**Kick-off: palletizing robot arm**

Packers of food and building materials want an arm that takes sacks, crates and whole layers off a conveyor and stacks them on pallets around it. We will build a floor-standing palletizing robot arm for them. The control cabinet is a separate project.

- Volume: 400 a year.
- Payload: 120 kg, centred up to 300 mm below the tool flange and 100 mm off its axis. Layers measure up to 1,200 x 800 mm. The arm also carries 50 kg of the customer's valve gear.
- Reach: 3,195 mm from the turning axis to the tool's axis.
- Loads stay level and only need turning about the vertical. Over a pallet centred 1.8 m out, the level tool flange must work from floor height to 2,400 mm.
- The arm swings through a full circle with no dead sector, at 110°/s or more.
- Repeatability: ±0.5 mm.
- If power fails, the loaded arm stays where it is.
- Tool face: ISO 9409-1, 125 mm pitch circle, with a clear passage of at least 50 mm for hoses.
- Floor plates are already installed. Each corner has three M24 anchors in a row, 62 mm apart and square to the diagonal; the middle ones form a 660 mm square.
- Installers use 2 t fork trucks with 150 x 60 mm tines. Mass: at most 1,250 kg.
- Supply 400 V three-phase; 0 to 55 °C; IP65.
- Works cost: at most €32,000 without the cabinet.

We are a general machine builder. All tooling for the arm must stay within €200,000, which rules out hard dies for large parts.

---

### What a level 120 kg asks of each joint

The load only turns about the vertical, so the forearm needs no roll. Five axes remain: A1 turns the column, A2 is the shoulder, A3 the elbow, A5 tilts the wrist and A6 turns the tool.

Reach fixes the links: 350 mm from A1 to A2, 1,350 to A3, 1,220 to A5 and 280 to A6. With A2 at its 5° end and the forearm level, 350 + 1,345 + 1,220 + 280 = 3,195 mm.

Load cases:
- **A2, full reach:** the payload gives 120 x 9.81 x 2.95 m = 3,470 N m. With the arm's own weight and the valve gear I estimate 8,500 N m.
- **A3, forearm level:** about 3,330 N m, estimated.
- **A5:** 120 x 9.81 x 0.38 m = 450 N m, about 600 with the wrist.
- **A1:** the payload has 120 x 3.3² = 1,310 kg m², all together about 3,000, estimated.
- **A6:** a full layer has 120 x (1.2² + 0.8²)/12 + 1.2 = 22 kg m².

### Choices that set the layout

| Question | Chosen | Alternative | Why it loses |
|---|---|---|---|
| Keeping the load level | A driven A5, commanded from A2 and A3 | Parallel rods along both links | Across an 800 mm deep pallet the wrist turns 147° against the forearm. At both ends a rod keeps cos 73.5° = 0.28 of its lever; on a 120 mm crank, 600 N m becomes 18 kN |
| Carrying the shoulder moment | Hydropneumatic balancer | Larger A2 motor | 8,500/(235 x 0.85) = 43 N m continuous, so a third motor size, against the cost aim |
| | | Coil spring | 27 kN over 213 mm is 5.8 kJ, or at least 40 kg of wire at 600 MPa; the whole balancer weighs about 28 kg |
| Joint gearing | Cycloidal reducers | Planetary gearheads | 3 arcmin of play is 2.8 mm at full reach |
| Outer links | Aluminium | Ductile iron | 2.6 times the weight at equal walls, up to 3 m out |

### Five drives from two motor sizes

The cost aim decides this: one 27 N m motor for A1 to A3 and one 11 N m motor for A5 and A6. Speeds are at 4,500 rpm. Rated torque is the lower of the reducer's rating and what the motor gives through it at 85%.

| Axis | Ratio | Asked, N m | Rated / peak, N m | Speed |
|---|---|---|---|---|
| A1 | 219 | acceleration only | 3,900 / 9,800 | 123°/s |
| A2 | 235 | 3,140 after the balancer | 5,400 / 13,500 | 115°/s |
| A3 | 241 | 3,330 | 4,900 / 7,800 | 112°/s |
| A5 | 125 | 600 | 1,150 / 3,200 | 216°/s |
| A6 | 112 | 370, full speed in 0.25 s | 980 / 2,450 | 241°/s |

A1's peak gives 9,800/3,000 = 3.3 rad/s², so it reaches full speed in about 0.7 s.

Each reducer brings two angular contact bearings that carry the joint, so every link is held from one side. A1 and A6 have hollow reducers, for the cables and for the tool's hoses. The A6 passage is 60 mm clear.

### The balancer

A 50 mm bore less a 28 mm rod leaves 1,348 mm². At 215 bar this pulls 29 kN. At full reach its lever about A2 is 185 mm, which gives 5,360 N m. With the arm upright the lever nearly vanishes, but the need has then fallen to about the 3,330 N m of A3, which the A2 drive carries alone. The stroke of 213 mm sweeps 0.29 l into two 1 l accumulators. I estimate 290 bar (39 kN) in a quick move at 55 °C; accumulators and bursting disc are rated for 400 bar.

### Turning past the rear

A dog on the turning side meets a stop at 285 mm radius. The dog is 76 mm wide and the stop's nose 30, so a fixed stop would end travel (38 + 15)/285 = 11° short of the rear on each side. The stop therefore slides 91 mm each way on a cross rod, which lets A1 run ±185°. The drive's peak puts 9,800/0.285 = 34 kN on it, 60 mm above the rod's axis. That bends the 40 mm rod with at most 330 MPa, so it is 42CrMo4.

### Links that also carry the cables

Base and column are ductile iron, as their mass sits low and near A1. Link arm and forearm are hollow aluminium castings with general walls of 16 and 12 mm. The link arm's flanks thicken to 34 mm toward the shoulder, where A1's acceleration bends it sideways. I estimate 46 MPa at the slot for the balancer's rod eye against a fatigue strength near 60, still to be tested. That is a factor of 1.3; a casting that holds loads aloft usually gets about 2, so the walls there must thicken until 30 MPa is left, out of the 175 kg of mass in hand.

The cables rise through a 90 mm bore in A1, where they twist over 565 mm: 185/0.565 = 330° per metre. Jacketed power cables do not take that, so the power runs this length in loose single cores. A conduit then runs inside the link arm, and a thinner, sleeved bundle along the forearm.

### Pieces and processes at 400 a year

| Pieces | Material | Process | What it asks of the shape |
|---|---|---|---|
| Base, column | Ductile iron | Sand cast, milled | Draft; 3 mm stock on seats |
| Link arm, forearm, wrist housing | A356, T6 | Sand cast, heat-treated, milled | Openings that support the cores |
| Converter box | A356 | Sand cast, milled | 1.5° draft |
| Tool flange, wrist adapter, pins | 42CrMo4 | Turned | Round forms, drilled later |
| Stop rod; trailing stop | 42CrMo4 | Turned; sawn and milled | Stock bar sizes |
| Pinions | 16MnCr5 | Turned, broached, hobbed, case-hardened | Run-out for broach and hob |
| Cable tube, wrist sleeve; rod eye | C45 | Turned; milled | Drawn tube sizes |
| Balancer cylinder | S355 | Machined, welded, honed | A relief where the hone runs out |
| Piston, rod guide | Cast iron | Turned | Running faces and seal grooves cut in one chucking |
| Piston rod | Chromed shafting | Cut off, tapped | Standard diameter |
| Housing sheets, caps, riser bracket | S235 | Laser, brake | Constant thickness |
| Other brackets, guard, clamp ring | S355 | Laser, brake | As above |
| Forearm cover, box lid, cable tray | 5052 | Laser, brake | As above |

Patterns and core boxes are chosen for the tooling limit, though not yet costed; it rules out dies for castings this size. Reducers, motors, accumulators, seals, plugs, cable holders and buffers are bought.

### Building and servicing it

The base is fitted out first. The column comes down with its A1 reducer, then the link arm, the forearm and a bench-built wrist follow, each with its reducer attached. Motors go in with their pinions bolted on, then the balancer. The cable set is made and tested on the bench, then drawn in wrist end first past open holders. Gear rooms and balancer are filled last.

Each motor comes out with four screws. At A2, A3 and A5 the brake goes with it, and a dead motor may have left the joint at any angle. The service manual must therefore have the load taken off and the link slung first, and at A2 the balancer's oil then let off: its 5,360 N m can lift the unladen arm, whose own moment is 8,500 − 3,470 = 5,030 N m. Every gear room has a filling plug and a drain, and every axis a zeroing cartridge.

### Check against the brief

| Target | Verdict |
|---|---|
| 120 kg + 50 kg | Met on rated torque at A2, A3, A5 and A6, with estimated link weights; A1 starts with up to 9,800 N m, so its mean torque over a cycle is still to be worked out against the rated 3,900; not yet met at the link arm's slot, 46 MPa where 30 is wanted; strength and life of the castings and main bearings to be tested |
| Reach 3,195 mm | Met, 3,195 |
| Level flange, 0 to 2,400 mm at 1.8 m | Met with the tool's axis 1.4 to 2.2 m out, over an 800 mm deep pallet: A5 runs from −107° to 40°, A3 to 140° |
| Full circle, 110°/s | Met: ±185°, 123°/s |
| ±0.5 mm | To be tested |
| Holds without power | Met: brakes give 36 x 235 = 8,460 N m at A2, 8,680 at A3 and 1,750 at A5, where 3,140, 3,330 and 600 are asked; A1 and A6 are vertical |
| Tool face, 50 mm passage | Met, 60 mm |
| Floor anchors | Met, twelve 25 mm holes, 62 mm apart in each row, the middle ones on a 660 mm square |
| Fork tines | Met, tunnels 168 x 82 mm |
| 1,250 kg | Met, 1,075 kg |
| 400 V | Met, all five motors are 400 V types |
| 0 to 55 °C, IP65 | To be tested |
| €32,000; €200,000 tooling | Not costed; prices for castings, patterns, reducers and motors must be gathered and summed before release. Two motor sizes, sand patterns and flat sheet serve both limits |

Trade-offs I accept, and points that stay open:
- The buffers on A2, A3 and A5 end a slow overrun. A crash at full speed means new parts. The stops must hold even then, A1's too, where 3,000 x 2.15²/2 = 6.9 kJ meets a rod sized only for the drive's peak. Stops and buffers are to be worked out for full speed and crash-tested, and must leave A1 its full circle and A2 the 5° end that the reach needs.
- A6 is limited by software only.
- The cable loop at the wrist bends on about 47 mm at the ends of A5, where 75 is usual for driven cable. It is checked at each service. As it carries 400 V, it needs a longer loop that keeps 75 mm throughout; its clips and clearance are to be worked out, and tried with A5 run from end to end.
- The connector housing is not sealed; its plugs and hoods are.

None of these changes is in the model that follows. Slot, stops and wrist loop hold up release, and patterns too, as all three can alter the castings. Release also waits for A1's mean torque and for the costing.

design.py (build123d, millimetres) builds the pieces and their assembly, and ends with product, the parts list, where each made piece names the folder of its shop programs. Its other words: bodies: what moves as one, the first standing still; joins: how the copies of a body hold; joints: a tree, each at 0 in the pose drawn; stops: copies that meet at the end of a range; loops: pins that close a linkage; couples: gears, screws, belts and cables; followers: pushed along until they touch; springs: their two ends; order: each copy with the way it comes from, and how far; show: about six seconds of the product at work; stands: false if it is held, hung or bolted down; mounted: what a wall, door or bench holds; pushed: stays until it is moved on; yearly: how many are made in a year; spec: the ratings, loads, sizes and flows of such a product; drives: what moves each axis; tools: tool points with their payload; harnesses: wires and cables with their ends, holds and runs, cut to length; tolerances: datums, sizes and fits that matter, by piece. Part 1 of 5:

FILE: design.py
"""Five-axis palletizing robot: 120 kg payload, 3,195 mm reach.

Each link is drawn about the axis that carries it, with x forward along the link, y to the robot's left and z up.
A casting is drawn as it leaves the sand; its seats, flats and holes are named features that are then cut from it.
"""
import math
from functools import cache
from types import SimpleNamespace as Sizes

from build123d import *


X, Y, Z = Vector(1, 0, 0), Vector(0, 1, 0), Vector(0, 0, 1)
STANDING = (Align.CENTER, Align.CENTER, Align.MIN)
HANGING = (Align.CENTER, Align.CENTER, Align.MAX)

# ---------------------------------------------------------------- axes

SHOULDER_X, SHOULDER_Z = 350, 675
ARM_LENGTH, FORE_LENGTH = 1350, 1220
NOSE_X, FLANGE_DROP = 280, 250
A1, A2, A3 = 24, -106, 98
A5 = -A2 - A3  # keeps the flange level
RANGES = {"A1": (-185, 185), "A2": (-140, -5), "A3": (0, 155), "A5": (-130, 60), "A6": (-350, 350)}
OVERRUN = 2  # degrees from the end of a range to its buffer

# ---------------------------------------------------------------- shop sizes

STOCK = 3  # on cast faces that are machined
LEAD = 0.8  # lead-in chamfer
BREAK = 0.3  # on cut edges that a hand meets
REAMING = 0.5  # what a reamer takes off the diameter
PLAY, SLIP = 0.02, 0.07  # off the radius of a pin, and of a large spigot
PRESS = 0.03  # on the radius of a pressed shaft
TOOLING = 8.5  # holes through which castings are screwed down for milling
PITCH = {3: 0.5, 4: 0.7, 5: 0.8, 6: 1, 8: 1.25, 10: 1.5, 12: 1.75, 16: 2, 20: 2.5}
CLEARANCE = {3: 3.4, 4: 4.5, 5: 5.5, 6: 6.6, 8: 9, 10: 11, 12: 13.5, 16: 17.5, 20: 22, 24: 25}
HEAD = {3: (5.5, 2.5), 4: (7, 3), 5: (8.5, 4), 6: (10, 5), 8: (13, 6), 10: (16, 8), 12: (18, 10), 16: (24, 14), 20: (30, 17)}  # ISO 4762: head, key
NUT_HEIGHT = 6.8  # ISO 4032 M8
CLINCH = {4: (5.4, 7.9, 2), 6: (8.7, 11, 4)}  # self-clinching nuts: hole, body, height


def evenly(count, first=0):
    return [first + 360 * k / count for k in range(count)]


def grouped(count, first, spread):
    return [middle + step for middle in evenly(count, first) for step in spread]


# ---------------------------------------------------------------- cycloidal reducers
# z runs from the carrier's output face to the spur gears. Radii: carrier, bore, race, circle (of the pins), pin, cam, body, rim, spigot,
# face_ring (the O-ring in the output face).
# Heights: gap (where the case begins), flange, disc, ball, length (of the carrier), rim_z

RV1 = Sizes(carrier=165, bore=56, race=186, circle=176, pin=5.5, pins=52, throw=2.2, cam=32, body=238, rim=238, spigot=198, face_ring=76,
            gap=9, flange=38, disc=20, ball=18, length=118, rim_z=(63, 113), top=123, module=2, sun=64, planet=44, face=16,
            case_screw=16, case_circle=219, case_angles=evenly(18, 10), screw=16, screw_circle=140, angles=grouped(3, 60, (-40, -24, -8, 8, 24, 40)),
            wheel=149, pinion=25, wheel_module=2, wheel_face=20, hub=60, hub_race=75, hub_width=16, tube=50)
RV2 = Sizes(carrier=132, bore=29, race=149, circle=140, pin=4.5, pins=52, throw=1.8, cam=28, body=160, rim=192, spigot=168, face_ring=52,
            gap=14, flange=42, disc=22, ball=17, length=128, rim_z=(26, 50), top=62, module=1.5, sun=19, planet=86, face=16,
            case_screw=12, case_circle=181, case_angles=evenly(24, 7.5), screw=12, screw_circle=118, angles=grouped(4, 0, (-30, -15, 0, 15, 30)), wheel=0)
RV3 = Sizes(carrier=112, bore=22, race=131, circle=124, pin=3.5, pins=60, throw=1.4, cam=25, body=141, rim=162.5, spigot=140, face_ring=81,
            gap=8, flange=34, disc=30, ball=15, length=124, rim_z=(42, 112), top=122, module=1.5, sun=18, planet=72, face=16,
            case_screw=10, case_circle=152, case_angles=evenly(30, 6), screw=12, screw_circle=96, angles=grouped(3, 60, (-35, -21, -7, 7, 21, 35)), wheel=0)
RV5 = Sizes(carrier=80, bore=16, race=92, circle=86, pin=3.5, pins=40, throw=1.4, cam=19, body=100, rim=118, spigot=99, face_ring=30,
            gap=8, flange=29, disc=14, ball=11, length=80, rim_z=(28, 72), top=82, module=1.25, sun=19, planet=59, face=12,
            case_screw=8, case_circle=109, case_angles=evenly(16, 11.25), screw=10, screw_circle=66, angles=grouped(3, 60, (-40, -20, 0, 20, 40)), wheel=0)
RV6 = Sizes(carrier=84, bore=35, race=95, circle=90, pin=3, pins=52, throw=1.1, cam=16, body=123, rim=123, spigot=102, face_ring=39.5,
            gap=5, flange=25, disc=13, ball=10, length=70, rim_z=(5, 43), top=66, module=1.25, sun=67, planet=32, face=12,
            case_screw=8, case_circle=113, case_angles=evenly(16, 11.25), screw=8, screw_circle=70, angles=evenly(12, 15),
            wheel=130, pinion=30, wheel_module=1.5, wheel_face=14, hub=37.5, hub_race=47.5, hub_width=10, tube=32.5)
RV1_FACE, RV2_FACE, RV3_FACE, RV5_FACE, RV6_FACE = 234, -12, -190, -58, -238  # the output faces: z, y, y, y, z
DOWEL, DOWEL_LENGTH, DOWEL_SUNK, DOWEL_CIRCLE, DOWEL_ANGLE = 8, 20, 8, 54, 45  # in blind holes of the tool flange and the A6 carrier
BACKLASH = 0.08  # of the module, on each gear
SEAL_WIDTH = 8
RING_LAND, RING_RELIEF = 3, 1.5  # a centre gear's bearing seats on its outer ring alone; the inner ring runs free

# ---------------------------------------------------------------- servomotors (flanges to IEC 60072: FF215 and FF130; the shafts are the short ones of robot motors)

LARGE = Sizes(side=192, length=250, plate=18, pilot=90, circle=107.5, screw=12, shaft=16, core=14, spline=7, shaft_length=58,  # spline ISO 14, 6 x 28 x 32
              journal=20, seal=27.5, race=40, stator=80, rotor=47, stack=92, hub=27, draw_bolt=60, plugs=("M40", "M23"), plug_backs=(30, 78), plug_sides=(36, -17))
SMALL = Sizes(side=126, length=222, plate=12, pilot=55, circle=65, screw=8, shaft=12.5, core=10.5, spline=5, shaft_length=24,  # spline ISO 14, 6 x 21 x 25
              journal=15, seal=23.5, race=31, stator=49, rotor=29, stack=100, hub=18, draw_bolt=55, plugs=("M23", "M23"), plug_backs=(28, 68), plug_sides=(17, -17))
SPLINES, DRAW_THREAD, DRAW_WELL = 6, 20, 14  # an M8 bolt draws each pinion against its shaft's shoulder with some 22 kN
PILOT_DEPTH = 4
SHAFT_SEAL_WIDTH = 7  # DIN 3760 A 40 x 55 x 7 and 30 x 47 x 7, flush in the pilot: they keep the gear oil out of windings and brake
SHAFT_SEAL_FLOOR = SHAFT_SEAL_WIDTH - PILOT_DEPTH
MOTOR1_X = -RV1.wheel_module * (RV1.wheel + RV1.pinion) / 2
MOTOR6_Y = RV6.wheel_module * (RV6.wheel + RV6.pinion) / 2
MOTOR1_Z, MOTOR2_Y, MOTOR3_Y, MOTOR5_Y, MOTOR6_Z = 480, 24, 76, 82, -82  # the flange faces
SOCKETS = {"M23": Sizes(r=12, rise=24, reach=26), "M40": Sizes(r=20, rise=32, reach=36)}

# ---------------------------------------------------------------- links

FOOT, FOOT_HEIGHT, ANCHOR, ANCHOR_STEP = 415, 35, 330, 44
LIP, SLOT_LIP = 4, 6  # the rounded rims of the castings' openings, and of the fork slots
NECK_TOP, LEDGE_Z, POCKET_Z, SUMP_Z, DRAIN_FALL = 240, 33, 96, 231, 5
# The trailing stop of A1. The drive's peak is 34 kN at the dog, and bends the rod with 330 MPa.
STOP_RADIUS, STOP_DECK, STOP_ROD_Z, STOP_ROD, STOP_GAP, STOP_EAR, EAR_TOP = 285, 168, 202, 20, 146, 30, 234
STOP_WIDTH, STOP_GUIDE, STOP_BUSH = 30, 60, 22
BUFFER_R, BUFFER_HEIGHT, LUG_HALF = 20, 20, 20
TAB_RADIUS, TAB_ANGLE, TAB_SHANK = 226, 18, (18, 70)  # the link arm's stop pin at A2
ELBOW_LUG_RADIUS, ELBOW_LUG_HALF, ELBOW_LUG_THICK, ELBOW_LUG_TIP = 215, 32, 50, -102  # the link arm's stop lug at A3
# The forearm's stop dog at A5 carries two buffers, each of which lands flat on a boss of the wrist. The drive's peak is 22 kN there.
WRIST_DOG_ANGLE, WRIST_DOG_Y, ANVIL_LEVER, ANVIL_TOP, ANVIL_REAR = 168, 40, 144, 40, -52
# The dog's sections, from its flared foot up: y, the radii about A5 between which it lies, and its half widths at these
WRIST_DOG_ROWS = [(-62, 122, 236, 46, 52), (-40, 127, 208, 34, 40), (-5, 131, 194, 27, 35), (58, 135, 184, 20, 30)]
# An axis is at its reference where the pin of its gauge cartridge, pushed by a probe, sinks deepest into a V-notch on the other link.
GAUGE_REACH, GAUGE_GAP, NOTCH = 48, 3, 2  # from the cartridge's seat, and from its pin at rest, to the notched face; the notch's depth
GAUGE1_Z, GAUGE2_RADIUS, GAUGE2_ANGLE, GAUGE5_RADIUS, GAUGE6_Z = 224, 271, 141, 146, -157

ARM_WALL, FORE_WALL = 16, 12
COLLAR_R, COLLAR_Y, COLLAR_END = 192, -70, -30  # inside the forearm, a collar leads its right wall round the A3 case and runs out on the hub
ARM_ROOT = ((6, 18), (6, 18), (4, 14), (0, 3))  # what the outer wall and the two flanks gain inward at the first rows, toward the A2 hub
MOUTH_BLEND, SLOT_BLEND = 55, 26  # the radii with which the lower mouth runs out on the hub, and the rod eye's slot ends
# Rows: x, then the two edges across (y), then the two edges in height (z).
ARM_ROWS = [(x, y0, y1, -h, h) for x, y0, y1, h in (
    (-70, -331, -94, 176), (60, -368, -100, 194), (150, -392, -114, 189), (275, -418, -146, 170), (450, -438, -180, 146), (650, -443, -200, 133),
    (850, -430, -206, 130), (1068, -394, -205, 137), (1220, -352, -201, 151), (1350, -310, -198, 161), (1430, -284, -198, 140),
    (1480, -266, -198, 95), (1502, -255, -201, 53), (1510, -246, -208, 18))]
FORE_ROWS = [(x, y0, y1, -h, h) for x, y0, y1, h in (
    (-167, -58, 52, 18), (-158, -68, 64, 57), (-135, -73, 70, 100), (-85, -74, 72, 145), (0, -75, 72, 168), (120, -92, 68, 163), (238, -120, 57, 150),
    (400, -145, 38, 133), (540, -163, 15, 121), (782, -194, -24, 109), (963, -207, -46, 108), (1083, -203, -53, 114), (1220, -172, -55, 125),
    (1280, -150, -55, 110), (1320, -132, -55, 75), (1338, -121, -57, 41), (1344, -112, -62, 15))]
# The column's tub: x, bottom, top, left (negative) and right.
TUB_ROWS = [(-515, 578, 628, -48, 166), (-496, 548, 658, -76, 178), (-448, 514, 674, -110, 181), (-350, 450, 676, -146, 174), (-220, 386, 676, -168, 170),
            (-60, 372, 680, -172, 170), (40, 372, 694, -172, 160), (130, 380, 716, -165, 112), (200, 400, 722, -150, 40)]
# Half of each section in a unit square, by its corners.
ARM_SHAPE = ((0, 0), (0.05, 0.6), (0.42, 1), (0.97, 0.93), (1, 0))
FORE_SHAPE = ((0, 0), (0.04, 0.88), (0.5, 1.01), (0.96, 0.92), (1, 0))
TUB_SHAPE = ((0, 0), (0.03, 0.94), (0.5, 1), (0.97, 0.96), (1, 0))

CHEEK_R, CHEEK_FACE, CHEEK_STEP, WELL_FLOOR = 222, -20, 30, 430
CHEEK_THREAD = 25  # of the A2 motor's screws, whose holes end short of the carrier's seat
HUB_R, HUB_FACE, HUB_BACK, DISH = 200, -40, -196, -185  # the link arm's lower hub
ELBOW_FACE, ELBOW_FLOOR = -184, -220
FORE_PLATE, FORE_END, FORE_TOP, NOTCH5_Y = -143, -51, 178, -56
ADAPTER_R, ADAPTER_THICK, ADAPTER_CIRCLE, ADAPTER_ANGLES, REGISTER = 108, 22, 93, evenly(3, 90), 4
NOSE_R, NOSE_TOP, NOSE_RIM, NOSE_FLAT, WRIST_BORE = 135, -105, 5, -133, 30
NECK_BOSS = -122  # the flat in the wrist's hollow neck from which two tooling holes are drilled
TOOL_RIM, TOOL_CIRCLE, TOOL_RECESS = 80, 62.5, 40  # ISO 9409-1-125

# ---------------------------------------------------------------- balancer; x runs from its rear pivot to the rod's pin

# Its 213 mm stroke sweeps 0.29 l. That takes the 176 bar of the upright link arm to 215 at rest and, with nitrogen as a real gas, to 290 in one quick move at 55 C.
# The pull is 24, 29 and 39 kN.
PIVOT_X, PIVOT_Z, BALANCER_Y, LEVER = -448, 601, -245, 190
PIN_R, INNER_RING, BEARING_R, BEARING_WIDTH, SPACER = 20, 25, 34, 38, 5  # sealed cylindrical roller bearings NNF 5008
EYE_WIDTH, EYE_R, ROD_EYE_R, ROD_EYE_NECK = 42, 58, 46, 72
FORK_R, FORK_HALF, PIN_HEAD_R = 58, 27, 26  # the lever pin's head holds the rod eye's bearing and a spacer against a milled pad of the fork
PIVOT_FLOAT = 0.8  # each way, of the rear bearing on its pin: the milled faces between the two pins add up to 0.5
PIVOT_FACE, PIVOT_DEPTH, KEEPER_FACE, LEVER_FLOOR = -218, 55, -304, -190
BORE_R, TUBE_R, ROD_R, ROD_LENGTH, PISTON_LENGTH = 25, 35, 14, 410, 36
TUBE_FROM, HEAD_FROM, HEAD_LENGTH, HEAD_WIDTH, HEAD_HALF = 70, 360, 66, 80, 100
ACCUMULATOR_TILT, ACCUMULATOR_Z, GALLERY_X = 24, 74, 38

# ---------------------------------------------------------------- electrics

SHEET, PLATE, CAP_THICK = 3, 4, 6  # housing, brackets, caps
HOUSING_HALF, HOUSING_REAR, HOUSING_LEAN = 188, -573, 21
BOX_SIZE, BOX_WALL, BOX_TILT, FOAM, GASKET = (170, 158, 96), 5, 30, 3, 2  # the lid squeezes the foam down to its spacers
BOARD_SIZE, BOARD_Y, BOARD_Z, BOARD_THICK, STANDOFF = (140, 80), -18, 16, 1.6, 20
BOARD_HOLES = [(x, y) for x in (-64, 64) for y in (-34, 18)]
MEMORY_SIZE, MEMORY_SOCKET = (22, 62), (36, -22)
MEMORY_NETS, DATA_NETS = ["+3V3", "GND", "SDA", "SCL"], ["+24V", "GND", "TX_P", "TX_N", "RX_P", "RX_N", "+24V", "GND"]
CORE_COLOURS = ("white", "brown", "green", "yellow", "grey", "pink", "blue", "red")  # DIN 47100
INLET_X = [-55, -33, -11, 11, 33, 55]
CONDUIT = Sizes(bore=27, ring=35, height=40, span=44, foot=8, width=30)  # holders of the large conduit
TRUNK = Sizes(bore=15, ring=22, height=30, span=32, foot=8, width=30)  # holders of the trunk
HOLDER_EAR = 10  # of a holder's cap, under the screws' heads
LID_RAIL, LID_LEG, LID_PLAY = (18, 24, 2), 2.5, 0.2  # the holders inside the link arm have sliding lids: the rails' grooves from, to and deep
CLIP_R, CLIP_REACH, CLIP_HEIGHT = 12.5, 24, 15.2
STEP_RUN, STEP_RISE = 75, 46  # stepped bracket inside the link arm
WRIST_CRANK, WRIST_CRANK_X = 44, 185  # the wrist's bracket is cranked outward, so that its cable swings clear of the forearm's end


def resolver_nets(n):
    return ["EXC_P", "EXC_N", f"SIN{n}_P", f"SIN{n}_N", f"COS{n}_P", f"COS{n}_N", f"TEMP{n}", "GND"]


# ---------------------------------------------------------------- frames

BASE = Rot(0, 0, -90)
COLUMN = BASE * Rot(0, 0, A1)
SHOULDER = COLUMN * Pos(SHOULDER_X, 0, SHOULDER_Z)
ARM = SHOULDER * Rot(0, A2, 0)
ELBOW = ARM * Pos(ARM_LENGTH, 0, 0)
FORE = ELBOW * Rot(0, A3, 0)
KNUCKLE = FORE * Pos(FORE_LENGTH, 0, 0)
WRIST = KNUCKLE * Rot(0, A5, 0)
NOSE = WRIST * Pos(NOSE_X, 0, 0)

PULL = Vector(SHOULDER_X + LEVER * math.sin(math.radians(A2)) - PIVOT_X, 0, SHOULDER_Z + LEVER * math.cos(math.radians(A2)) - PIVOT_Z)
BALANCER = COLUMN * Pos(PIVOT_X, BALANCER_Y, PIVOT_Z) * Rot(0, -math.degrees(math.atan2(PULL.Z, PULL.X)), 0)
ROD = BALANCER * Pos(PULL.length, 0, 0)


# ================================================================ sketches and features


def polar(r, angle, u=0, v=0):
    return u + r * math.cos(math.radians(angle)), v + r * math.sin(math.radians(angle))


def facing(at, out, across=None):
    """The place at a point whose z looks along out."""
    out = Vector(out).normalized()
    across = Vector(across or (Y if abs(out.X) > 0.7 else X))
    return Plane(Vector(at), across - out * across.dot(out), out).location


def spots(place, points):
    """Points of a place, in the frame that holds the place."""
    return [(place * Pos(*p)).position for p in points]


def way(place, direction):
    return (place * Pos(*direction)).position - place.position


def ring(place, r, angles, z=0):
    return spots(place, [(*polar(r, a), z) for a in angles])


def side(y):
    """The sketch plane (x, z) at y; it looks to the right."""
    return Plane.XZ.offset(-y)


def belt(circles):
    """The face inside a belt round circles (u, v, r); a negative r is a hollow."""
    if len(circles) == 1:
        return Face(Wire.make_circle(circles[0][2], Plane((*circles[0][:2], 0))))
    if sum(a[0] * b[1] - a[1] * b[0] for a, b in zip(circles, circles[1:] + circles[:1])) < 0:
        circles = circles[::-1]
    pairs = list(zip(circles, circles[1:] + circles[:1]))
    normals = [math.degrees(math.atan2(b[1] - a[1], b[0] - a[0]) - math.acos((a[2] - b[2]) / math.dist(a[:2], b[:2]))) for a, b in pairs]
    edges = []
    for k, ((u, v, r), after) in enumerate(pairs):
        start, end = normals[k - 1], normals[k]
        turn = (end - start) % 360 - (360 if r < 0 else 0)
        edges.append(Edge.make_three_point_arc(*(polar(r, a, u, v) for a in (start, start + turn / 2, end))))
        edges.append(Edge.make_line(polar(r, end, u, v), polar(after[2], end, *after[:2])))
    return Face(Wire(edges))


def oblong(u0, u1, v0, v1, r):
    """The corner circles of a rounded rectangle."""
    return [(u0 + r, v0 + r, r), (u1 - r, v0 + r, r), (u1 - r, v1 - r, r), (u0 + r, v1 - r, r)]


def pad(place, circles, height, draft=0, edge=0):
    """A block on a belt outline, drafted, with its far edge rounded."""
    outline = belt(circles)
    with BuildPart() as block:
        extrude(outline, height, dir=Z, taper=draft)
        if edge:
            fillet(block.faces().sort_by(Axis.Z)[-1].edges(), edge)
    return block.part.moved(place)


def pad_z(circles, z0, z1, draft=0, edge=0):
    """A pad on circles (x, y, r) that grows from z0 to z1."""
    s = math.copysign(1, z1 - z0)
    return pad(facing((0, 0, z0), Z * s), [(x, y * s, r) for x, y, r in circles], abs(z1 - z0), draft, edge)


def pad_y(circles, y0, y1, draft=0, edge=0):
    """A pad on circles (x, z, r) that grows from y0 to y1."""
    s = math.copysign(1, y1 - y0)
    return pad(facing((0, y0, 0), Y * s), [(x, -z * s, r) for x, z, r in circles], abs(y1 - y0), draft, edge)


def pad_x(circles, x0, x1, draft=0, edge=0):
    """A pad on circles (y, z, r) that grows from x0 to x1."""
    s = math.copysign(1, x1 - x0)
    return pad(facing((x0, 0, 0), X * s), [(y, z * s, r) for y, z, r in circles], abs(x1 - x0), draft, edge)


def cushion(circles, y0, y1, edge):
    """A pad on circles (x, z, r) between y0 and y1, with the edges of both faces rounded."""
    with BuildPart() as block:
        add(pad_y(circles, y0, y1))
        fillet(block.faces().filter_by(Axis.Y).edges(), edge)
    return block.part


def turned(profile):
    """A solid of revolution about z, through corners (r, z)."""
    corners = [p for k, p in enumerate(profile) if p != profile[k - 1]]
    with BuildPart() as body:
        with BuildSketch(Plane.XZ):
            with BuildLine():
                Polyline(*corners, close=True)
            make_face()
        revolve(axis=Axis.Z)
    return body.part


def sleeve(r0, r1, z0, z1):
    return turned([(r0, z0), (r1, z0), (r1, z1), (r0, z1)])


def chamfered(r, z0, z1, lead):
    """The corners of a shaft (lead below 0) or a bore with a chamfer at each end."""
    inward = math.copysign(lead, z1 - z0)
    return [(r + lead, z0), (r, z0 + inward), (r, z1 - inward), (r + lead, z1)]


def solid(profile):
    """A profile that is closed along the axis."""
    return [(0, profile[0][1]), *profile, (0, profile[-1][1])]


def half_section(shape, reach=0.15):
    """The poles of a unit half section: its corners, and a point on each side of them that keeps the flanks straight."""
    corners = [Vector(p) for p in shape]
    return [corners[0], *(p for a, b, c in zip(corners, corners[1:], corners[2:])
                          for p in (b + (a - b).normalized() * reach, b, b + (c - b).normalized() * reach)), corners[-1]]


def even(rows, count=26):
    """Rows at even steps, on curves that pass through the given ones without overshoot."""
    steps = [math.hypot(b[0] - a[0], 2 * max(abs(v - u) for u, v in zip(a[1:], b[1:]))) for a, b in zip(rows, rows[1:])]
    rates = [[(v - u) / h for u, v in zip(a, b)] for a, b, h in zip(rows, rows[1:], steps)]
    slopes = [rates[0], *([2 * p * q / (p + q) if p * q > 0 else 0 for p, q in zip(a, b)] for a, b in zip(rates, rates[1:])), rates[-1]]
    out = []
    for i in range(count):
        s, k = i * sum(steps) / (count - 1), 0
        while k < len(steps) - 1 and s > steps[k]:
            s, k = s - steps[k], k + 1
        t, h = s / steps[k], steps[k]
        out.append([(1 + 2 * t) * (1 - t) ** 2 * a + t * (1 - t) ** 2 * h * p + t * t * (3 - 2 * t) * b + t * t * (t - 1) * h * q
                    for a, b, p, q in zip(rows[k], rows[k + 1], slopes[k], slopes[k + 1])])
    return out


def limb(rows, shape, wall=0, plane=Plane.XY):
    """A smooth solid along x through rows, widest on its parting at z = 0; with a wall, the room inside it."""
    sections, poles = [], half_section(shape)
    knots = [0] * 3 + list(range(len(poles) - 2)) + [len(poles) - 3] * 3
    for x, y0, y1, z0, z1 in even(rows):
        y0, y1 = y0 + wall, y1 - wall
        halves = [[plane.from_local_coords((x, y0 + p.X * (y1 - y0), p.Y * high)) for p in poles] for high in (z1 - wall, z0 + wall)]
        sections.append(Wire([Edge.make_bspline(points, knots, 3) for points in (halves[0], halves[1][::-1])]))
    return Solid.make_loft(sections)


def seat(at, out, r, height, cored=0, mouth=0):
    """A milled round face or bore: the middle of its floor, and the height of metal above it.
    cored: the radius that is open before; mouth: the height of a fitting bore's lead-in."""
    return Sizes(kind="seat", at=Vector(at), out=out, r=r, height=height, cored=cored, mouth=mouth)


def flat(place, circles, height):
    """A milled face inside a belt outline on a place."""
    return Sizes(kind="flat", place=place, out=way(place, Z), circles=circles, height=height)


def notch(place, length):
    """A 90 degree V-notch along x, about a place on a machined face."""
    return Sizes(kind="notch", place=place, length=length)


def drilled(points, out, d, depth, reamed=False):
    return Sizes(kind="hole", points=[Vector(p) for p in points], out=Vector(out), d=d, depth=depth, tap=0, nut=0, reamed=reamed)


def tapped(points, out, size, length, pitch=None, depth=None):
    pitch = pitch or PITCH[size]
    holes = drilled(points, out, round(size - pitch + 0.01, 1), depth or length + 3 * pitch)
    holes.tap, holes.pitch, holes.length = size, pitch, length
    return holes


def cutters(feature):
    """The solids that a seat, a flat, a notch or a set of holes takes away."""
    f = feature
    if f.kind == "notch":
        vee = Face(Wire.make_polygon([(-f.length / 2, y, abs(y) - NOTCH) for y in (0, NOTCH + 1, -NOTCH - 1)]))
        return [Solid.extrude(vee, X * f.length).moved(f.place)]
    if f.kind == "flat":
        return [pad(f.place, f.circles, f.height)]
    if f.kind == "seat":
        wall = [(f.r, f.mouth - LEAD), (f.r + LEAD, f.mouth), (f.r + LEAD, f.height)] if f.mouth else [(f.r, f.height)]
        return [turned([(0, 0), (f.r, 0), *wall, (0, f.height)]).moved(facing(f.at, f.out))]
    r, drill_d = f.d / 2, f.d - REAMING * f.reamed
    mouth = [(r, -f.length), (f.tap / 2, -f.length), (f.tap / 2, 0.5)] if f.tap else [(r, 0.5)]
    drill = turned([(0, -f.depth - 0.3 * drill_d), (drill_d / 2, -f.depth), (r, -f.depth), *mouth, (0, 0.5)])
    return [drill.moved(facing(p, f.out)) for p in f.points]


def listed(features):
    return [one for feature in vars(features).values() for one in (feature if isinstance(feature, list) else [feature])]


def machine(features):
    """Cuts named features from the part that is being built."""
    add([cutter for feature in listed(features) for cutter in cutters(feature)], mode=Mode.SUBTRACT, clean=False)


def heads(frame, holes, grip=0):
    """The places of the screws that go into holes through so much metal."""
    return [frame * facing(p + holes.out * grip, holes.out) for p in holes.points]


def motor_seat(place, motor, cored, thread=None):
    """The pilot bore and the four threads under a motor's flange."""
    out = way(place, Z)
    depth = PILOT_DEPTH + 1
    return (seat(place.position - out * depth, out, motor.pilot, depth + 1, cored, depth),
            tapped(ring(place, motor.circle, evenly(4, 45)), out, motor.screw, thread or 2 * motor.screw + 4))


# ================================================================ base

RV1_AT = Pos(0, 0, RV1_FACE)
ANCHORS = [(sx * (ANCHOR + k * ANCHOR_STEP), sy * (ANCHOR - k * ANCHOR_STEP)) for sx in (1, -1) for sy in (1, -1) for k in (-1, 0, 1)]
FOOT_OUTLINE = [(FOOT - 25, 225, 25), (FOOT - 25, 288, 25), (288, FOOT - 25, 25), (225, FOOT - 25, 25), (215, 345, 20), (310, 205, 20)]
FRONT_POCKET = [(216, 52, 16), (216, -52, 16), (370, -135, 16), (370, 135, 16)]
BASE_PARTING, TUBE_FLOOR, TUBE_TOP, RIB_Y, RIB_Z = 12, 208, 445, 190, 40
BASE_CUTS = Sizes(
    soles=[flat(facing((0, 0, 0), -Z), [(sx * x, sy * y, r + 12) for x, y, r in FOOT_OUTLINE], STOCK + 1) for sx in (1, -1) for sy in (1, -1)],
    screw_face=seat((0, 0, 194), -Z, RV1.screw_circle + 16, 4, RV1.screw_circle - 18),
    neck=seat((0, 0, NECK_TOP), Z, 192, STOCK + 1, 155),
    register=seat((0, 0, RV1_FACE), Z, RV1.carrier, 10, 38, NECK_TOP - RV1_FACE),
    tube_seat=seat((0, 0, TUBE_FLOOR), Z, RV1.tube - 2 * PRESS, 24, 38, SUMP_Z - TUBE_FLOOR),
    sump=seat((0, 0, SUMP_Z), Z, 70, 4, 38),  # the oil of A1 drains to a plug behind the front guard
    sump_hole=drilled([(63, 0, SUMP_Z)], Z, 10, 12),
    drain=tapped([(198, 0, 206)], X.rotate(Axis.Y, DRAIN_FALL), 18, 17, 1.5, 138),
    washers=[seat((x, y, FOOT_HEIGHT - 2), Z, 23, 3) for x, y in ANCHORS],
    ledge=flat(Pos(0, 0, LEDGE_Z), oblong(-500, -342, -190, 190, 40), 8),
    deck=flat(Pos(0, 0, STOP_DECK), oblong(-346, -242, -STOP_GAP, STOP_GAP, 10), EAR_TOP - STOP_DECK + 2),
    deck_tooling=drilled(ring(RV1_AT, 96, evenly(4, 45), STOCK), Z, TOOLING, 42),
    foot_tooling=drilled([(sx * 385, sy * 232, FOOT_HEIGHT) for sx in (1, -1) for sy in (1, -1)], Z, TOOLING, 40),
    anchors=drilled([(x, y, FOOT_HEIGHT - 2) for x, y in ANCHORS], Z, CLEARANCE[24], FOOT_HEIGHT),
    jacking=tapped([(320, s * 361, FOOT_HEIGHT) for s in (1, -1)], Z, 12, FOOT_HEIGHT + 4),
    carrier=drilled(ring(RV1_AT, RV1.screw_circle, RV1.angles), Z, CLEARANCE[RV1.screw], 42),
    floor=tapped([(-384, y, LEDGE_Z) for y in (-120, -70, 70, 120)], Z, 6, 14, depth=23),
    holder=tapped([(-362, y, LEDGE_Z) for y in (-TRUNK.span, TRUNK.span)], Z, 6, 14, depth=23),
    guard=tapped([(244, y, POCKET_Z) for y in (-36, 36)], Z, 6, 12, depth=20),
    tray=tapped([(x, s * RIB_Y, RIB_Z) for x in (-170, 130) for s in (1, -1)], -Z, 6, 12),
    earth=tapped([(-364, y, LEDGE_Z) for y in (-95, 95)], Z, 6, 14, depth=23),
    rod=[drilled([(-STOP_RADIUS, s * (STOP_GAP + STOP_EAR), STOP_ROD_Z)], Y * s, 2 * STOP_ROD, STOP_EAR + 2) for s in (1, -1)],
    gauge=tapped([(0, RV1.rim + GAUGE_REACH, GAUGE1_Z)], Y, 12, 15, 1, GAUGE_REACH),
    rod_lock=tapped([(-STOP_RADIUS, STOP_GAP + STOP_EAR / 2, EAR_TOP)], Z, 8, 20, depth=25),
)


def lens(z, middle, corner, half):
    """The base's plan at height z: bowed at front and rear, straight at the sides."""
    with BuildSketch(Plane.XY.offset(z)) as plan:
        with BuildLine():
            ThreePointArc((corner, -half), (middle, 0), (corner, half))
            Line((corner, half), (-corner, half))
            ThreePointArc((-corner, half), (-middle, 0), (-corner, -half))
            Line((-corner, -half), (corner, -half))
        make_face()
        fillet(plan.vertices(), 26)
    return plan.sketch.face()


@cache
def base_casting():
    with BuildPart() as room:
        loft([lens(-10, 352, 224, 396), lens(184, 234, 112, 382)], ruled=True)
        add(pad_z([(0, 0, 122)], 180, 198, 3, 5))
        add(pad_z([(0, 0, 166)], 180, 194 - STOCK, 3, 5))
        add(pad_z([(x, y, r + 18) for x, y, r in FRONT_POCKET], 200, POCKET_Z - 17, 2, 8), mode=Mode.SUBTRACT)
        add(pad_z(oblong(-300, -226, -185, 185, 10), 200, 148, 2), mode=Mode.SUBTRACT)  # lintel of the cable window
        for s in (1, -1):
            add(pad_z([(-340, s * RIB_Y, 11), (340, s * RIB_Y, 11)], 200, RIB_Z, 1.5), mode=Mode.SUBTRACT)
            add(pad_x(oblong(s * 310 - 120, s * 310 + 120, 88, 220, 12), -400, 400), mode=Mode.SUBTRACT)  # floor of a fork slot
    with BuildPart() as base:
        loft([lens(28, 351, 223, 409), lens(200, 245, 122, 397), lens(222, 197, 150, 140)], ruled=True)
        fillet(base.edges().filter_by_position(Axis.Z, 199, 201), 14)
        extrude(lens(BASE_PARTING, 368, 240, FOOT - 2), 19, dir=Z, taper=3)
        add(pad_z([(0, 0, 188)], 205, NECK_TOP + STOCK, 3))
        add(pad_z(oblong(-335, -180, -180, 180, 20), BASE_PARTING, STOP_DECK + STOCK, 1.5))  # tower of the trailing stop
        add(pad_y([(0, GAUGE1_Z - 1, 11), (-12, 208, 4), (12, 208, 4)], RV1.rim + 8, RV1.rim + GAUGE_REACH))  # lug of the zeroing cartridge
        add(pad_z(oblong(-402, -300, -150, 150, 14), BASE_PARTING, LEDGE_Z + STOCK, 3))
        for s in (1, -1):
            y = s * (STOP_GAP + (STOP_EAR - STOCK) / 2 - 1)
            add(pad_z(oblong(-323, -236, y - 16, y + 16, 8), STOP_DECK - 5, EAR_TOP, 1.5))
        add(room.part, mode=Mode.SUBTRACT)
        add([pad_z([(sx * x, sy * y, r) for x, y, r in FOOT_OUTLINE], BASE_PARTING, z, 2) for sx in (1, -1) for sy in (1, -1) for z in (-STOCK, FOOT_HEIGHT)])
        add(pad_z([(x, y, r + 5) for x, y, r in FRONT_POCKET], 250, POCKET_Z, 2, 8), mode=Mode.SUBTRACT)
        fillet(base.edges(Select.NEW), LIP)
        add([pad_x(oblong(y - 84, y + 84, 98, 180, 22), -400, 400) for y in (-290, 290)], mode=Mode.SUBTRACT)  # fork slots
        fillet(base.edges(Select.NEW), SLOT_LIP)
        add(pad_x(oblong(-150, 150, 40, 149, 16), -400, -170), mode=Mode.SUBTRACT)  # cable window
        add(pad_z([(0, 0, RV1.carrier - STOCK)], 250, RV1_FACE + STOCK, 3), mode=Mode.SUBTRACT)
        add(pad_z([(0, 0, 46)], 250, 190, 2), mode=Mode.SUBTRACT)
    return base.part


def make_base():
    with BuildPart() as base:
        add(base_casting())
        machine(BASE_CUTS)
    return base.part


# ================================================================ rotating column


def buffer_seat(centre, radius, angle, turn, y, half=LUG_HALF):
    """The place of a buffer that a lug meets at that angle about a y axis; turn is the way that the lug comes, 1 from x toward z."""
    (x, z), (dx, dz) = polar(radius, angle, *centre), polar(1, angle + 90 * turn)
    along = Vector(dx, 0, dz)
    return facing(Vector(x, y, z) + along * (half + BUFFER_HEIGHT), -along, Y)


def sweep_between(seats, centre, inner, outer, via):
    """The outline (x, z) of the room in which a lug swings from one buffer's seat to the other's."""
    ends = []
    for place in seats:
        along = way(place, Y)
        along *= math.copysign(1, along.dot(place.position - Vector(centre[0], 0, centre[1])))
        ends.append([(p.X, p.Z) for p in (place.position - along * inner, place.position + along * outer)])
    return [centre, *ends[0], *via, *ends[1][::-1]]


A2_AXIS = (SHOULDER_X, SHOULDER_Z)
GAUGE2 = polar(GAUGE2_RADIUS, GAUGE2_ANGLE, *A2_AXIS)
GAUGE2_SEAT = Vector(GAUGE2[0], HUB_FACE + GAUGE_REACH, GAUGE2[1])
COLUMN_SOLE = RV1_FACE + RV1.rim_z[1]
RV2_AT = facing((0, RV2_FACE, 0), -Y)
MOTOR1_AT = facing((MOTOR1_X, 0, MOTOR1_Z), Z)
MOTOR2_AT = facing((SHOULDER_X, MOTOR2_Y, SHOULDER_Z), Y)
BOX_AT = Pos(-336, 15, 480) * Rot(0, -BOX_TILT, 0) * facing((0, 0, 0), -X, -Y)
BOX_SCREWS = [(x, y) for x in (-40, 40) for y in (-55, -20)]
A2_BUFFERS = [buffer_seat(A2_AXIS, TAB_RADIUS, TAB_ANGLE - end + OVERRUN * turn, turn, 4) for end, turn in zip(RANGES["A2"][::-1], (-1, 1))]
SIDE_PAD, EXIT_PAD = Vector(-90, -240, 372), Vector(-350, -184, 512)
RISER_AT = facing((0, 0, WELL_FLOOR), Z, Y)
LIFTING = [Vector(SHOULDER_X, 70, 908), Vector(-440, -140, 700)]
RISER_SCREWS = [(94, -24), (94, 24)]
MOTOR1_PILOT, MOTOR1_THREADS = motor_seat(MOTOR1_AT, LARGE, 38)
MOTOR2_PILOT, MOTOR2_THREADS = motor_seat(MOTOR2_AT, LARGE, 36, CHEEK_THREAD)


def wheel_top(rv):
    """The height of the centre gear's upper face in a hollow reducer."""
    return rv.length + rv.face + 5 + rv.wheel_face


def hub_end(rv):
    return wheel_top(rv) + 2 + rv.hub_width


COLUMN_CUTS = Sizes(
    sole=seat((0, 0, COLUMN_SOLE), -Z, RV1.rim + 4, STOCK + 1, 190),
    register=seat((0, 0, COLUMN_SOLE + 12), -Z, RV1.spigot, 13, 190, 12),
    gear_bearing=seat((0, 0, RV1_FACE + hub_end(RV1)), -Z, RV1.hub_race, 14, 50, 13),  # H7
    ring_relief=seat((0, 0, RV1_FACE + hub_end(RV1) + RING_RELIEF), -Z, RV1.hub_race - RING_LAND, RING_RELIEF + 1, 50),
    motor1_face=flat(MOTOR1_AT, oblong(-104, 112, -112, 112, 10), STOCK + 1),
    motor1_pilot=MOTOR1_PILOT,
    tube_seal=seat((0, 0, WELL_FLOOR - 12), Z, RV1.tube + 10, 13, 50, 12),
    cheek=seat((SHOULDER_X, CHEEK_FACE, SHOULDER_Z), -Y, 160, STOCK + 1, 125),
    carrier_seat=seat((SHOULDER_X, RV2_FACE, SHOULDER_Z), -Y, RV2.carrier, 9, 36, RV2_FACE - CHEEK_FACE),
    pivot_face=seat((PIVOT_X, PIVOT_FACE, PIVOT_Z), -Y, 54, STOCK + 1),
    pivot=seat((PIVOT_X, PIVOT_FACE + PIVOT_DEPTH, PIVOT_Z), -Y, PIN_R, PIVOT_DEPTH + 1, 0, PIVOT_DEPTH),
    motor2_face=seat(MOTOR2_AT.position, Y, 134, STOCK + 1, 36),
    motor2_pilot=MOTOR2_PILOT,
    counterbores=[seat(p, Y, 10, 14) for p in ring(Pos(SHOULDER_X, 0, SHOULDER_Z) * RV2_AT, RV2.screw_circle, RV2.angles, -23)],
    probe_well=[seat(GAUGE2_SEAT, Y, 14, 77)],
    upright_tooling=drilled([(x, y, MOTOR1_Z + STOCK) for x, y in ((268, -170), (268, -90), (-300, -84), (-300, 84))], Z, TOOLING, 84),
    cross_tooling=drilled(ring(MOTOR2_AT, 168, evenly(12), STOCK + 1), Y, TOOLING, 50),
    case=tapped(ring(RV1_AT, RV1.case_circle, RV1.case_angles, RV1.rim_z[1]), -Z, RV1.case_screw, 24),
    carrier=drilled(ring(Pos(SHOULDER_X, 0, SHOULDER_Z) * RV2_AT, RV2.screw_circle, RV2.angles, -23), Y, CLEARANCE[RV2.screw], 25),
    motor1=MOTOR1_THREADS,
    motor2=MOTOR2_THREADS,
    box=tapped(spots(BOX_AT, BOX_SCREWS), way(BOX_AT, Z), 6, 14),
    buffers=[tapped([place.position], way(place, Z), 8, 15) for place in A2_BUFFERS],
    side_bracket=tapped([SIDE_PAD + X * x for x in (-24, 24)], -Y, 8, 15),
    exit_bracket=tapped([EXIT_PAD + X * x for x in (-24, 24)], -Y, 8, 15),
    riser=tapped(spots(RISER_AT, RISER_SCREWS), Z, 8, 15),
    oil=tapped([(-58, 118, WELL_FLOOR)], Z, 18, 15, 1.5, 34),
    gauge=tapped([GAUGE2_SEAT], Y, 12, 15, 1, 36),
    lifting=tapped(LIFTING, Z, 16, 24),
)
WELL = [(-445, -110, 40), (-425, 20, 58), (-260, 68, 78), (40, 110, 40), (50, -30, 32), (0, -92, 50), (-200, -101, 50)]


@cache
def column_casting():
    with BuildPart() as cheek:
        add(pad_y([(*A2_AXIS, CHEEK_R), (40, 630, 60), (40, 425, 60), (205, 425, 60)], CHEEK_STEP, 260, 3))
        with Locations((150, -470, 300)):
            Cylinder(690, 700, align=STANDING, mode=Mode.INTERSECT)  # the crown of its outer side
        fillet(cheek.faces().filter_by(lambda face: face.normal_at().Y > 0.7)[0].edges(), 16)
    with BuildPart() as rim:  # the cheek's inner side, with the rib under the front buffer
        add(pad_y([(100, 690, 40), (90, 430, 50), (205, 428, 58), (400, 650, 176), (*polar(226, 10, *A2_AXIS), 27)], CHEEK_STEP + 8, CHEEK_FACE + 2, 0, 2))
        add(limb(TUB_ROWS, TUB_SHAPE, plane=Plane.XZ))
        with BuildSketch(side(CHEEK_STEP)):
            Polygon(*sweep_between(A2_BUFFERS, A2_AXIS, 100, 90, [(SHOULDER_X, 1000)]), align=None)
        extrude(amount=300, dir=-Y, mode=Mode.SUBTRACT)
        add(pad_y([(*A2_AXIS, HUB_R + 15)], -300, CHEEK_FACE + 6, 1), mode=Mode.SUBTRACT)
        add(pad_y([(*A2_AXIS, LEVER + 71)], -300, -128, 1, 10), mode=Mode.SUBTRACT)
    with BuildPart() as well:
        add(pad_z(WELL, 950, 300))
        with BuildSketch(Plane.XZ):  # what stays: the deck, which falls away along the back of the converter box
            foot, top = [(p.X, p.Z) for p in spots(BOX_AT, [(0, -230), (0, (WELL_FLOOR - 480) / math.cos(math.radians(BOX_TILT)))])]
            Polygon(foot, (300, foot[1]), (300, WELL_FLOOR), top, align=None)
        extrude(amount=200, both=True, mode=Mode.SUBTRACT)
        add(pad_y([(30, WELL_FLOOR + 22, 22), (116, WELL_FLOOR + 16, 16), (118, 722, 22), (30, 642, 22)], 56, 186, 0, 14))  # hollows in its front wall
        add([pad_z([(50, 70, 30), (x, 70, 22), (reach, 2, 22), (46, -68, r)], WELL_FLOOR, z, 0, 14) for x, reach, r, z in ((104, 96, 44, 680), (110, 128, 54, 575))])
    with BuildPart() as column:
        add([cheek.part, rim.part])
        add(pad_y([(*A2_AXIS, HUB_R - 2)], CHEEK_STEP + 4, CHEEK_FACE + 1, 1.5, 3))
        add(pad_y([(*A2_AXIS, 157)], 0, CHEEK_FACE - STOCK, 3))
        add(well.part, mode=Mode.SUBTRACT)
        add(pad_y([(*GAUGE2, 26), (196, 790, 40)], CHEEK_STEP + 2, 84, 3, 5))  # lug of the zeroing cartridge; its nose reaches over the stop pin's way
        add(pad_y([(*GAUGE2, 21)], CHEEK_STEP + 4, CHEEK_FACE - 4, 2, 4))
        add(pad_z([(0, 0, RV1.rim)], COLUMN_SOLE - STOCK, WELL_FLOOR, 0, 28))
        add(pad_z(oblong(-345, MOTOR1_X + 100, -100, 100, 14), 405, MOTOR1_Z + STOCK))
        add(pad(BOX_AT, oblong(-92, 120, -90, 88, 6), 125), mode=Mode.SUBTRACT)
        add(pad_y([(PIVOT_X, PIVOT_Z, 55)], -125, PIVOT_FACE - STOCK, 2))
        add(pad_y([(40, 418, 20), (150, 400, 20), (288, 424, 10), (288, 448, 10), (130, 440, 18)], -60, -198, 2, 5))  # hard stop under the link arm
        add([pad_y(oblong(p.X - 40, p.X + 40, p.Z - 20, p.Z + 20, 9), y, p.Y, 2) for p, y in ((SIDE_PAD, -170), (EXIT_PAD, -153))])
        add([pad_z([(p.X, p.Y, r)], p.Z - height, p.Z, 0, 4) for p, r, height in zip(LIFTING, (30, 22), (38, 60))])
        add(pad_z([(130, -150, 54)], 362, 376, 0, 5))
        add(pad_y([(*A2_AXIS, 190), (196, 450, 40)], 280, MOTOR2_Y + STOCK, 2, 14), mode=Mode.SUBTRACT)  # recess of the A2 motor
        add(pad_y([(*A2_AXIS, RV2.carrier - STOCK)], -30, RV2_FACE - STOCK, 3), mode=Mode.SUBTRACT)
        add(pad_y([(*A2_AXIS, 42)], -30, 40, 2), mode=Mode.SUBTRACT)
        add(turned([(0, 340), (RV1.spigot - STOCK, 340), (RV1.spigot - STOCK, 400), (185, 410), (104, 410), (92, 398),
                    (54, 398), (54, 440), (0, 440)]), mode=Mode.SUBTRACT)  # gear room
        add([pad_z(oblong(-272, -94, -80, 80, 20), 418, 440, 0, 6), pad_z([(128, -148, 17), (162, -120, 17), (180, -88, 17)], 402, 430, 0, 6),
             pad_z([(122, 178, 16)], 460, 402, 0, 8)], mode=Mode.SUBTRACT)  # heavy corners are cored out
        add(pad_y([(PIVOT_X, PIVOT_Z, PIN_R - STOCK)], -120, PIVOT_FACE - 10), mode=Mode.SUBTRACT)
        add(pad_z([(MOTOR1_X, 0, 40)], 500, 366, 0, 8), mode=Mode.SUBTRACT)
    return column.part


def make_column():
    with BuildPart() as column:
        add(column_casting())
        machine(COLUMN_CUTS)
    return column.part


# ================================================================ link arm

RV3_AT = facing((0, RV3_FACE, 0), Y, -X)
ARM_PADS = [(195, -392, 1), (1068, -384, -1)]  # x and y of the two accessory faces, and the way that their straight edge looks
LOWER_STEP, UPPER_STEP = facing((22, DISH, 0), -Y), facing((ARM_LENGTH - 122, ELBOW_FLOOR, 0), -Y, -X)
STEP_SCREWS = [(0, -30), (0, 30)]
KEEPER_AT = facing((0, KEEPER_FACE, LEVER), -Y)
KEEPER_SCREWS, PIN_SCREWS = [(-35, 0), (35, 0)], [(-10, 0), (10, 0)]
THRUST_FACE = BALANCER_Y + BEARING_WIDTH / 2 + SPACER
TAB_AT = Rot(0, -TAB_ANGLE, 0) * facing((TAB_RADIUS, HUB_FACE, 0), Y)
ELBOW_LUG = facing((ARM_LENGTH - ELBOW_LUG_RADIUS, ELBOW_LUG_TIP, 0), Y)
ARM_EARTH = Vector(-24, DISH + 1, 0)
CASE2_FACE = RV2_FACE - RV2.rim_z[1]

ARM_CUTS = Sizes(
    hub=seat((0, HUB_FACE, 0), Y, HUB_R + 2, STOCK + 1, 184),
    tab_face=seat(TAB_AT.position, Y, 62, STOCK + 1),
    lug_tip=seat(ELBOW_LUG.position, Y, 44, STOCK + 1),
    notches=[notch(TAB_AT * Pos(36, 0), 60), notch(ELBOW_LUG, ELBOW_LUG_THICK + 16)],
    tab=seat(TAB_AT.position - Y * (TAB_SHANK[1] + 2), Y, TAB_SHANK[0], TAB_SHANK[1] + 3, 0, TAB_SHANK[1] + 2),
    skirt=seat((0, CASE2_FACE, 0), Y, RV2.rim + 1, 23, 162),
    register=seat((0, CASE2_FACE - 14, 0), Y, RV2.spigot, 15, 160, 14),
    elbow=seat((ARM_LENGTH, ELBOW_FACE, 0), Y, 152, STOCK + 1, 104),
    carrier_seat=seat((ARM_LENGTH, RV3_FACE, 0), Y, RV3.carrier, 7, 70, ELBOW_FACE - RV3_FACE),
    floor=seat((ARM_LENGTH, ELBOW_FLOOR - 1, 0), -Y, 109, STOCK + 1, 78),
    keeper_face=seat(KEEPER_AT.position, -Y, 45, 20),
    pin_head=seat((0, THRUST_FACE, LEVER), -Y, PIN_HEAD_R, THRUST_FACE - KEEPER_FACE + 1, 0, THRUST_FACE - KEEPER_FACE),  # H7; its floor is the thrust face
    pin=seat((0, LEVER_FLOOR, LEVER), -Y, PIN_R, LEVER_FLOOR - THRUST_FACE + 1, 0, LEVER_FLOOR - THRUST_FACE),  # H7
    pads=[flat(facing((x, y, 0), -Y, X * s), [(18, -62, 10), (18, 62, 10), (-26, 36, 24), (-26, -36, 24)], 20) for x, y, s in ARM_PADS],
    earth_face=seat(ARM_EARTH, -Y, 16, 3),
    tooling=drilled([(-26, HUB_BACK, -218), *((1190, ELBOW_FLOOR - 4, z) for z in (-20, 20))], -Y, TOOLING, 50),
    case=tapped(ring(RV2_AT, RV2.case_circle, RV2.case_angles, RV2.rim_z[1]), Y, RV2.case_screw, 29),
    carrier=drilled(ring(Pos(ARM_LENGTH, 0, 0) * RV3_AT, RV3.screw_circle, RV3.angles, ELBOW_FLOOR - 1 - RV3_FACE), -Y, CLEARANCE[RV3.screw], 33),
    keeper=tapped(spots(KEEPER_AT, KEEPER_SCREWS), -Y, 8, 15),
    steps=tapped(spots(LOWER_STEP, STEP_SCREWS) + spots(UPPER_STEP, STEP_SCREWS), -Y, 6, 10),
    accessories=tapped([(x, y, z) for x, y, _ in ARM_PADS for z in (-16, 16)], -Y, 8, 14),
    earth=tapped([ARM_EARTH], -Y, 6, 11.5, depth=13.5),
    oil=tapped([(14, DISH, -84)], -Y, 18, 19, 1.5, 24),  # with the link arm upright, this is the oil's level and the drain its lowest point
    drain=tapped([(-HUB_R, -140, 0)], -X, 18, 17, 1.5, 24),
)


@cache
def link_arm_casting():
    with BuildPart() as room:
        root = [(x, y0 + outer, y1, z0 + flank, z1 - flank) for (x, y0, y1, z0, z1), (outer, flank) in zip(ARM_ROWS, ARM_ROOT)]
        add(limb([(-90, *root[0][1:]), *root[1:], *ARM_ROWS[len(root):9], (1262, -339, -200, -138, 138)], ARM_SHAPE, ARM_WALL))
        add([pad_y(oblong(x - 50, x + 50, -84, 84, 30), y - 30, y + 24, 0, 8) for x, y, _ in ARM_PADS], mode=Mode.SUBTRACT)
    with BuildPart() as scoop:  # the long flute in the outer face
        with BuildSketch():
            with BuildLine():
                ThreePointArc((235, -412), (625, -434), (1025, -406))
                Polyline((1025, -406), (1025, -505), (235, -505), (235, -412))
            make_face()
        revolve(axis=Axis((0, -505, 0), X))
    with BuildPart() as mouth:  # the arch of the lower mouth
        with BuildSketch(side(HUB_BACK + 1)):
            with BuildLine():
                ThreePointArc((-73, 197), (66, -25), (-4, -215))
                Polyline((-4, -215), (-240, -215), (-240, 197), (-73, 197))
            make_face()
        extrude(amount=260, dir=-Y)
        fillet(mouth.edges().filter_by(GeomType.CIRCLE).sort_by(Axis.Y)[-1], MOUTH_BLEND)
        add(pad_y(oblong(-200, -30, 0, 230, 10), HUB_BACK + 2, -400))  # at the rear, the fork ends it
    outside = limb(ARM_ROWS, ARM_SHAPE)
    with BuildPart() as arm:
        add(outside)
        x0, x1 = (ELBOW_LUG.position.X + s * ELBOW_LUG_THICK / 2 for s in (-1, 1))
        add(pad_y(oblong(x0, x1, -ELBOW_LUG_HALF, ELBOW_LUG_HALF, 5), -200, ELBOW_LUG_TIP + STOCK))  # stop lug of A3, and the gusset that spreads its load
        add(pad_x([(y, s * z, 6) for y, z, s in ((-160, 32, 1), (-213, 92, 1), (-213, 92, -1), (-160, 32, -1))], x0 - 2, x1 + 2))
        add(pad_y([(*polar(GAUGE2_RADIUS - 6, TAB_ANGLE), 16), (*polar(TAB_RADIUS, TAB_ANGLE), 24)], HUB_FACE + STOCK, -62, 0, 5))  # carries the zeroing notch of A2
        add(pad_y([(*polar(TAB_RADIUS, TAB_ANGLE), 31), (*polar(165, TAB_ANGLE), 31)], -170, HUB_FACE + STOCK))  # boss of the stop pin
        add(room.part, mode=Mode.SUBTRACT)
        add(scoop.part.rotate(Axis((0, -505, 0), X), 180), mode=Mode.SUBTRACT)
        add(mouth.part, mode=Mode.SUBTRACT)
        add(pad_y([(0, 0, HUB_R)], HUB_FACE + STOCK, HUB_BACK, 0, 8))
        add(cushion([(0, LEVER, FORK_R), (56, 146, 20), (132, 162, 16)], -179, -317, 12))  # fork of the rod eye, and its slot
        add(cushion([(6, LEVER - 3, 63), (-120, 80, 30), (-120, 290, 30), (170, 290, 30)], BALANCER_Y + FORK_HALF, BALANCER_Y - FORK_HALF, SLOT_BLEND), mode=Mode.SUBTRACT)
        add(pad_y([(0, LEVER, PIN_HEAD_R + 2)], BALANCER_Y + FORK_HALF + 1, THRUST_FACE - STOCK, 32))  # the thrust pad, whose slope leads the spacer in
        add(pad_y([(-38, -246, 9), (-42, -170, 9), (50, -176, 9)], -150, HUB_BACK + 3, 0, 4))  # meets the column's hard stop
        add(pad_y([(ARM_LENGTH, 0, 148)], ELBOW_FLOOR, ELBOW_FACE + STOCK))
        add(pad_y([(ARM_LENGTH, 0, 132), (1255, 0, 78)], -420, ELBOW_FLOOR), mode=Mode.SUBTRACT)  # upper opening
        fillet(arm.edges(Select.NEW).filter_by(lambda edge: outside.shell().distance_to(edge @ 0.5) < 0.1), LIP)
        add(sleeve(82, 108, 0, STOCK + 1).moved(facing((ARM_LENGTH, ELBOW_FLOOR, 0), -Y)))
        add(pad_y([(ARM_LENGTH, 0, RV3.carrier - STOCK)], -170, RV3_FACE + STOCK), mode=Mode.SUBTRACT)
        add(pad_y([(ARM_LENGTH, 0, 74)], -170, RV3_FACE - 12, 0, 6), mode=Mode.SUBTRACT)
        add(pad_y([(-14, -12, 152)], HUB_BACK - 2, DISH, 0, 7), mode=Mode.SUBTRACT)
        add(turned([(0, 0), (RV2.rim - 2, 0), (RV2.rim - 2, 47), (165, 47), (165, 84), (181, 104), (181, 154), (177, 158), (60, 158), (54, 153), (0, 153)]).moved(RV2_AT),
            mode=Mode.SUBTRACT)  # gear room
        add(pad_y([(0, LEVER, PIN_HEAD_R - STOCK)], BALANCER_Y, -330), mode=Mode.SUBTRACT)
        add(pad_y([(0, LEVER, PIN_R - STOCK)], BALANCER_Y, LEVER_FLOOR - STOCK), mode=Mode.SUBTRACT)
    return arm.part


def make_link_arm():
    with BuildPart() as arm:
        add(link_arm_casting())
        machine(ARM_CUTS)
    return arm.part


# ================================================================ forearm

RV5_AT = facing((0, RV5_FACE, 0), Y)
MOTOR3_AT = facing((0, MOTOR3_Y, 0), Y, -X)
MOTOR3_PILOT, MOTOR3_THREADS = motor_seat(MOTOR3_AT, LARGE, 56)
CASE3_FACE = RV3_FACE + RV3.rim_z[1]
ADAPTER_AT = facing((FORE_LENGTH, RV5_FACE + REGISTER - ADAPTER_THICK, 0), Y)
A3_BUFFERS = [buffer_seat((0, 0), ELBOW_LUG_RADIUS, 180 + end + OVERRUN * turn, turn, -122, ELBOW_LUG_HALF) for end, turn in zip(RANGES["A3"], (-1, 1))]
FORE_PADS = [(555, -172, 60), (555, -172, -38), (1015, -214, 55), (1005, -214, -45)]
CLIP_PADS, PAD_HALF = [(485, -166, 0), (1072, -214, 24)], 17
WRIST_DOG = Pos(FORE_LENGTH, 0, 0) * Rot(0, -WRIST_DOG_ANGLE, 0)
ANVILS = [facing((ANVIL_LEVER, WRIST_DOG_Y, ANVIL_TOP), Z), facing((ANVIL_REAR, WRIST_DOG_Y, -ANVIL_LEVER), -X)]  # on the wrist
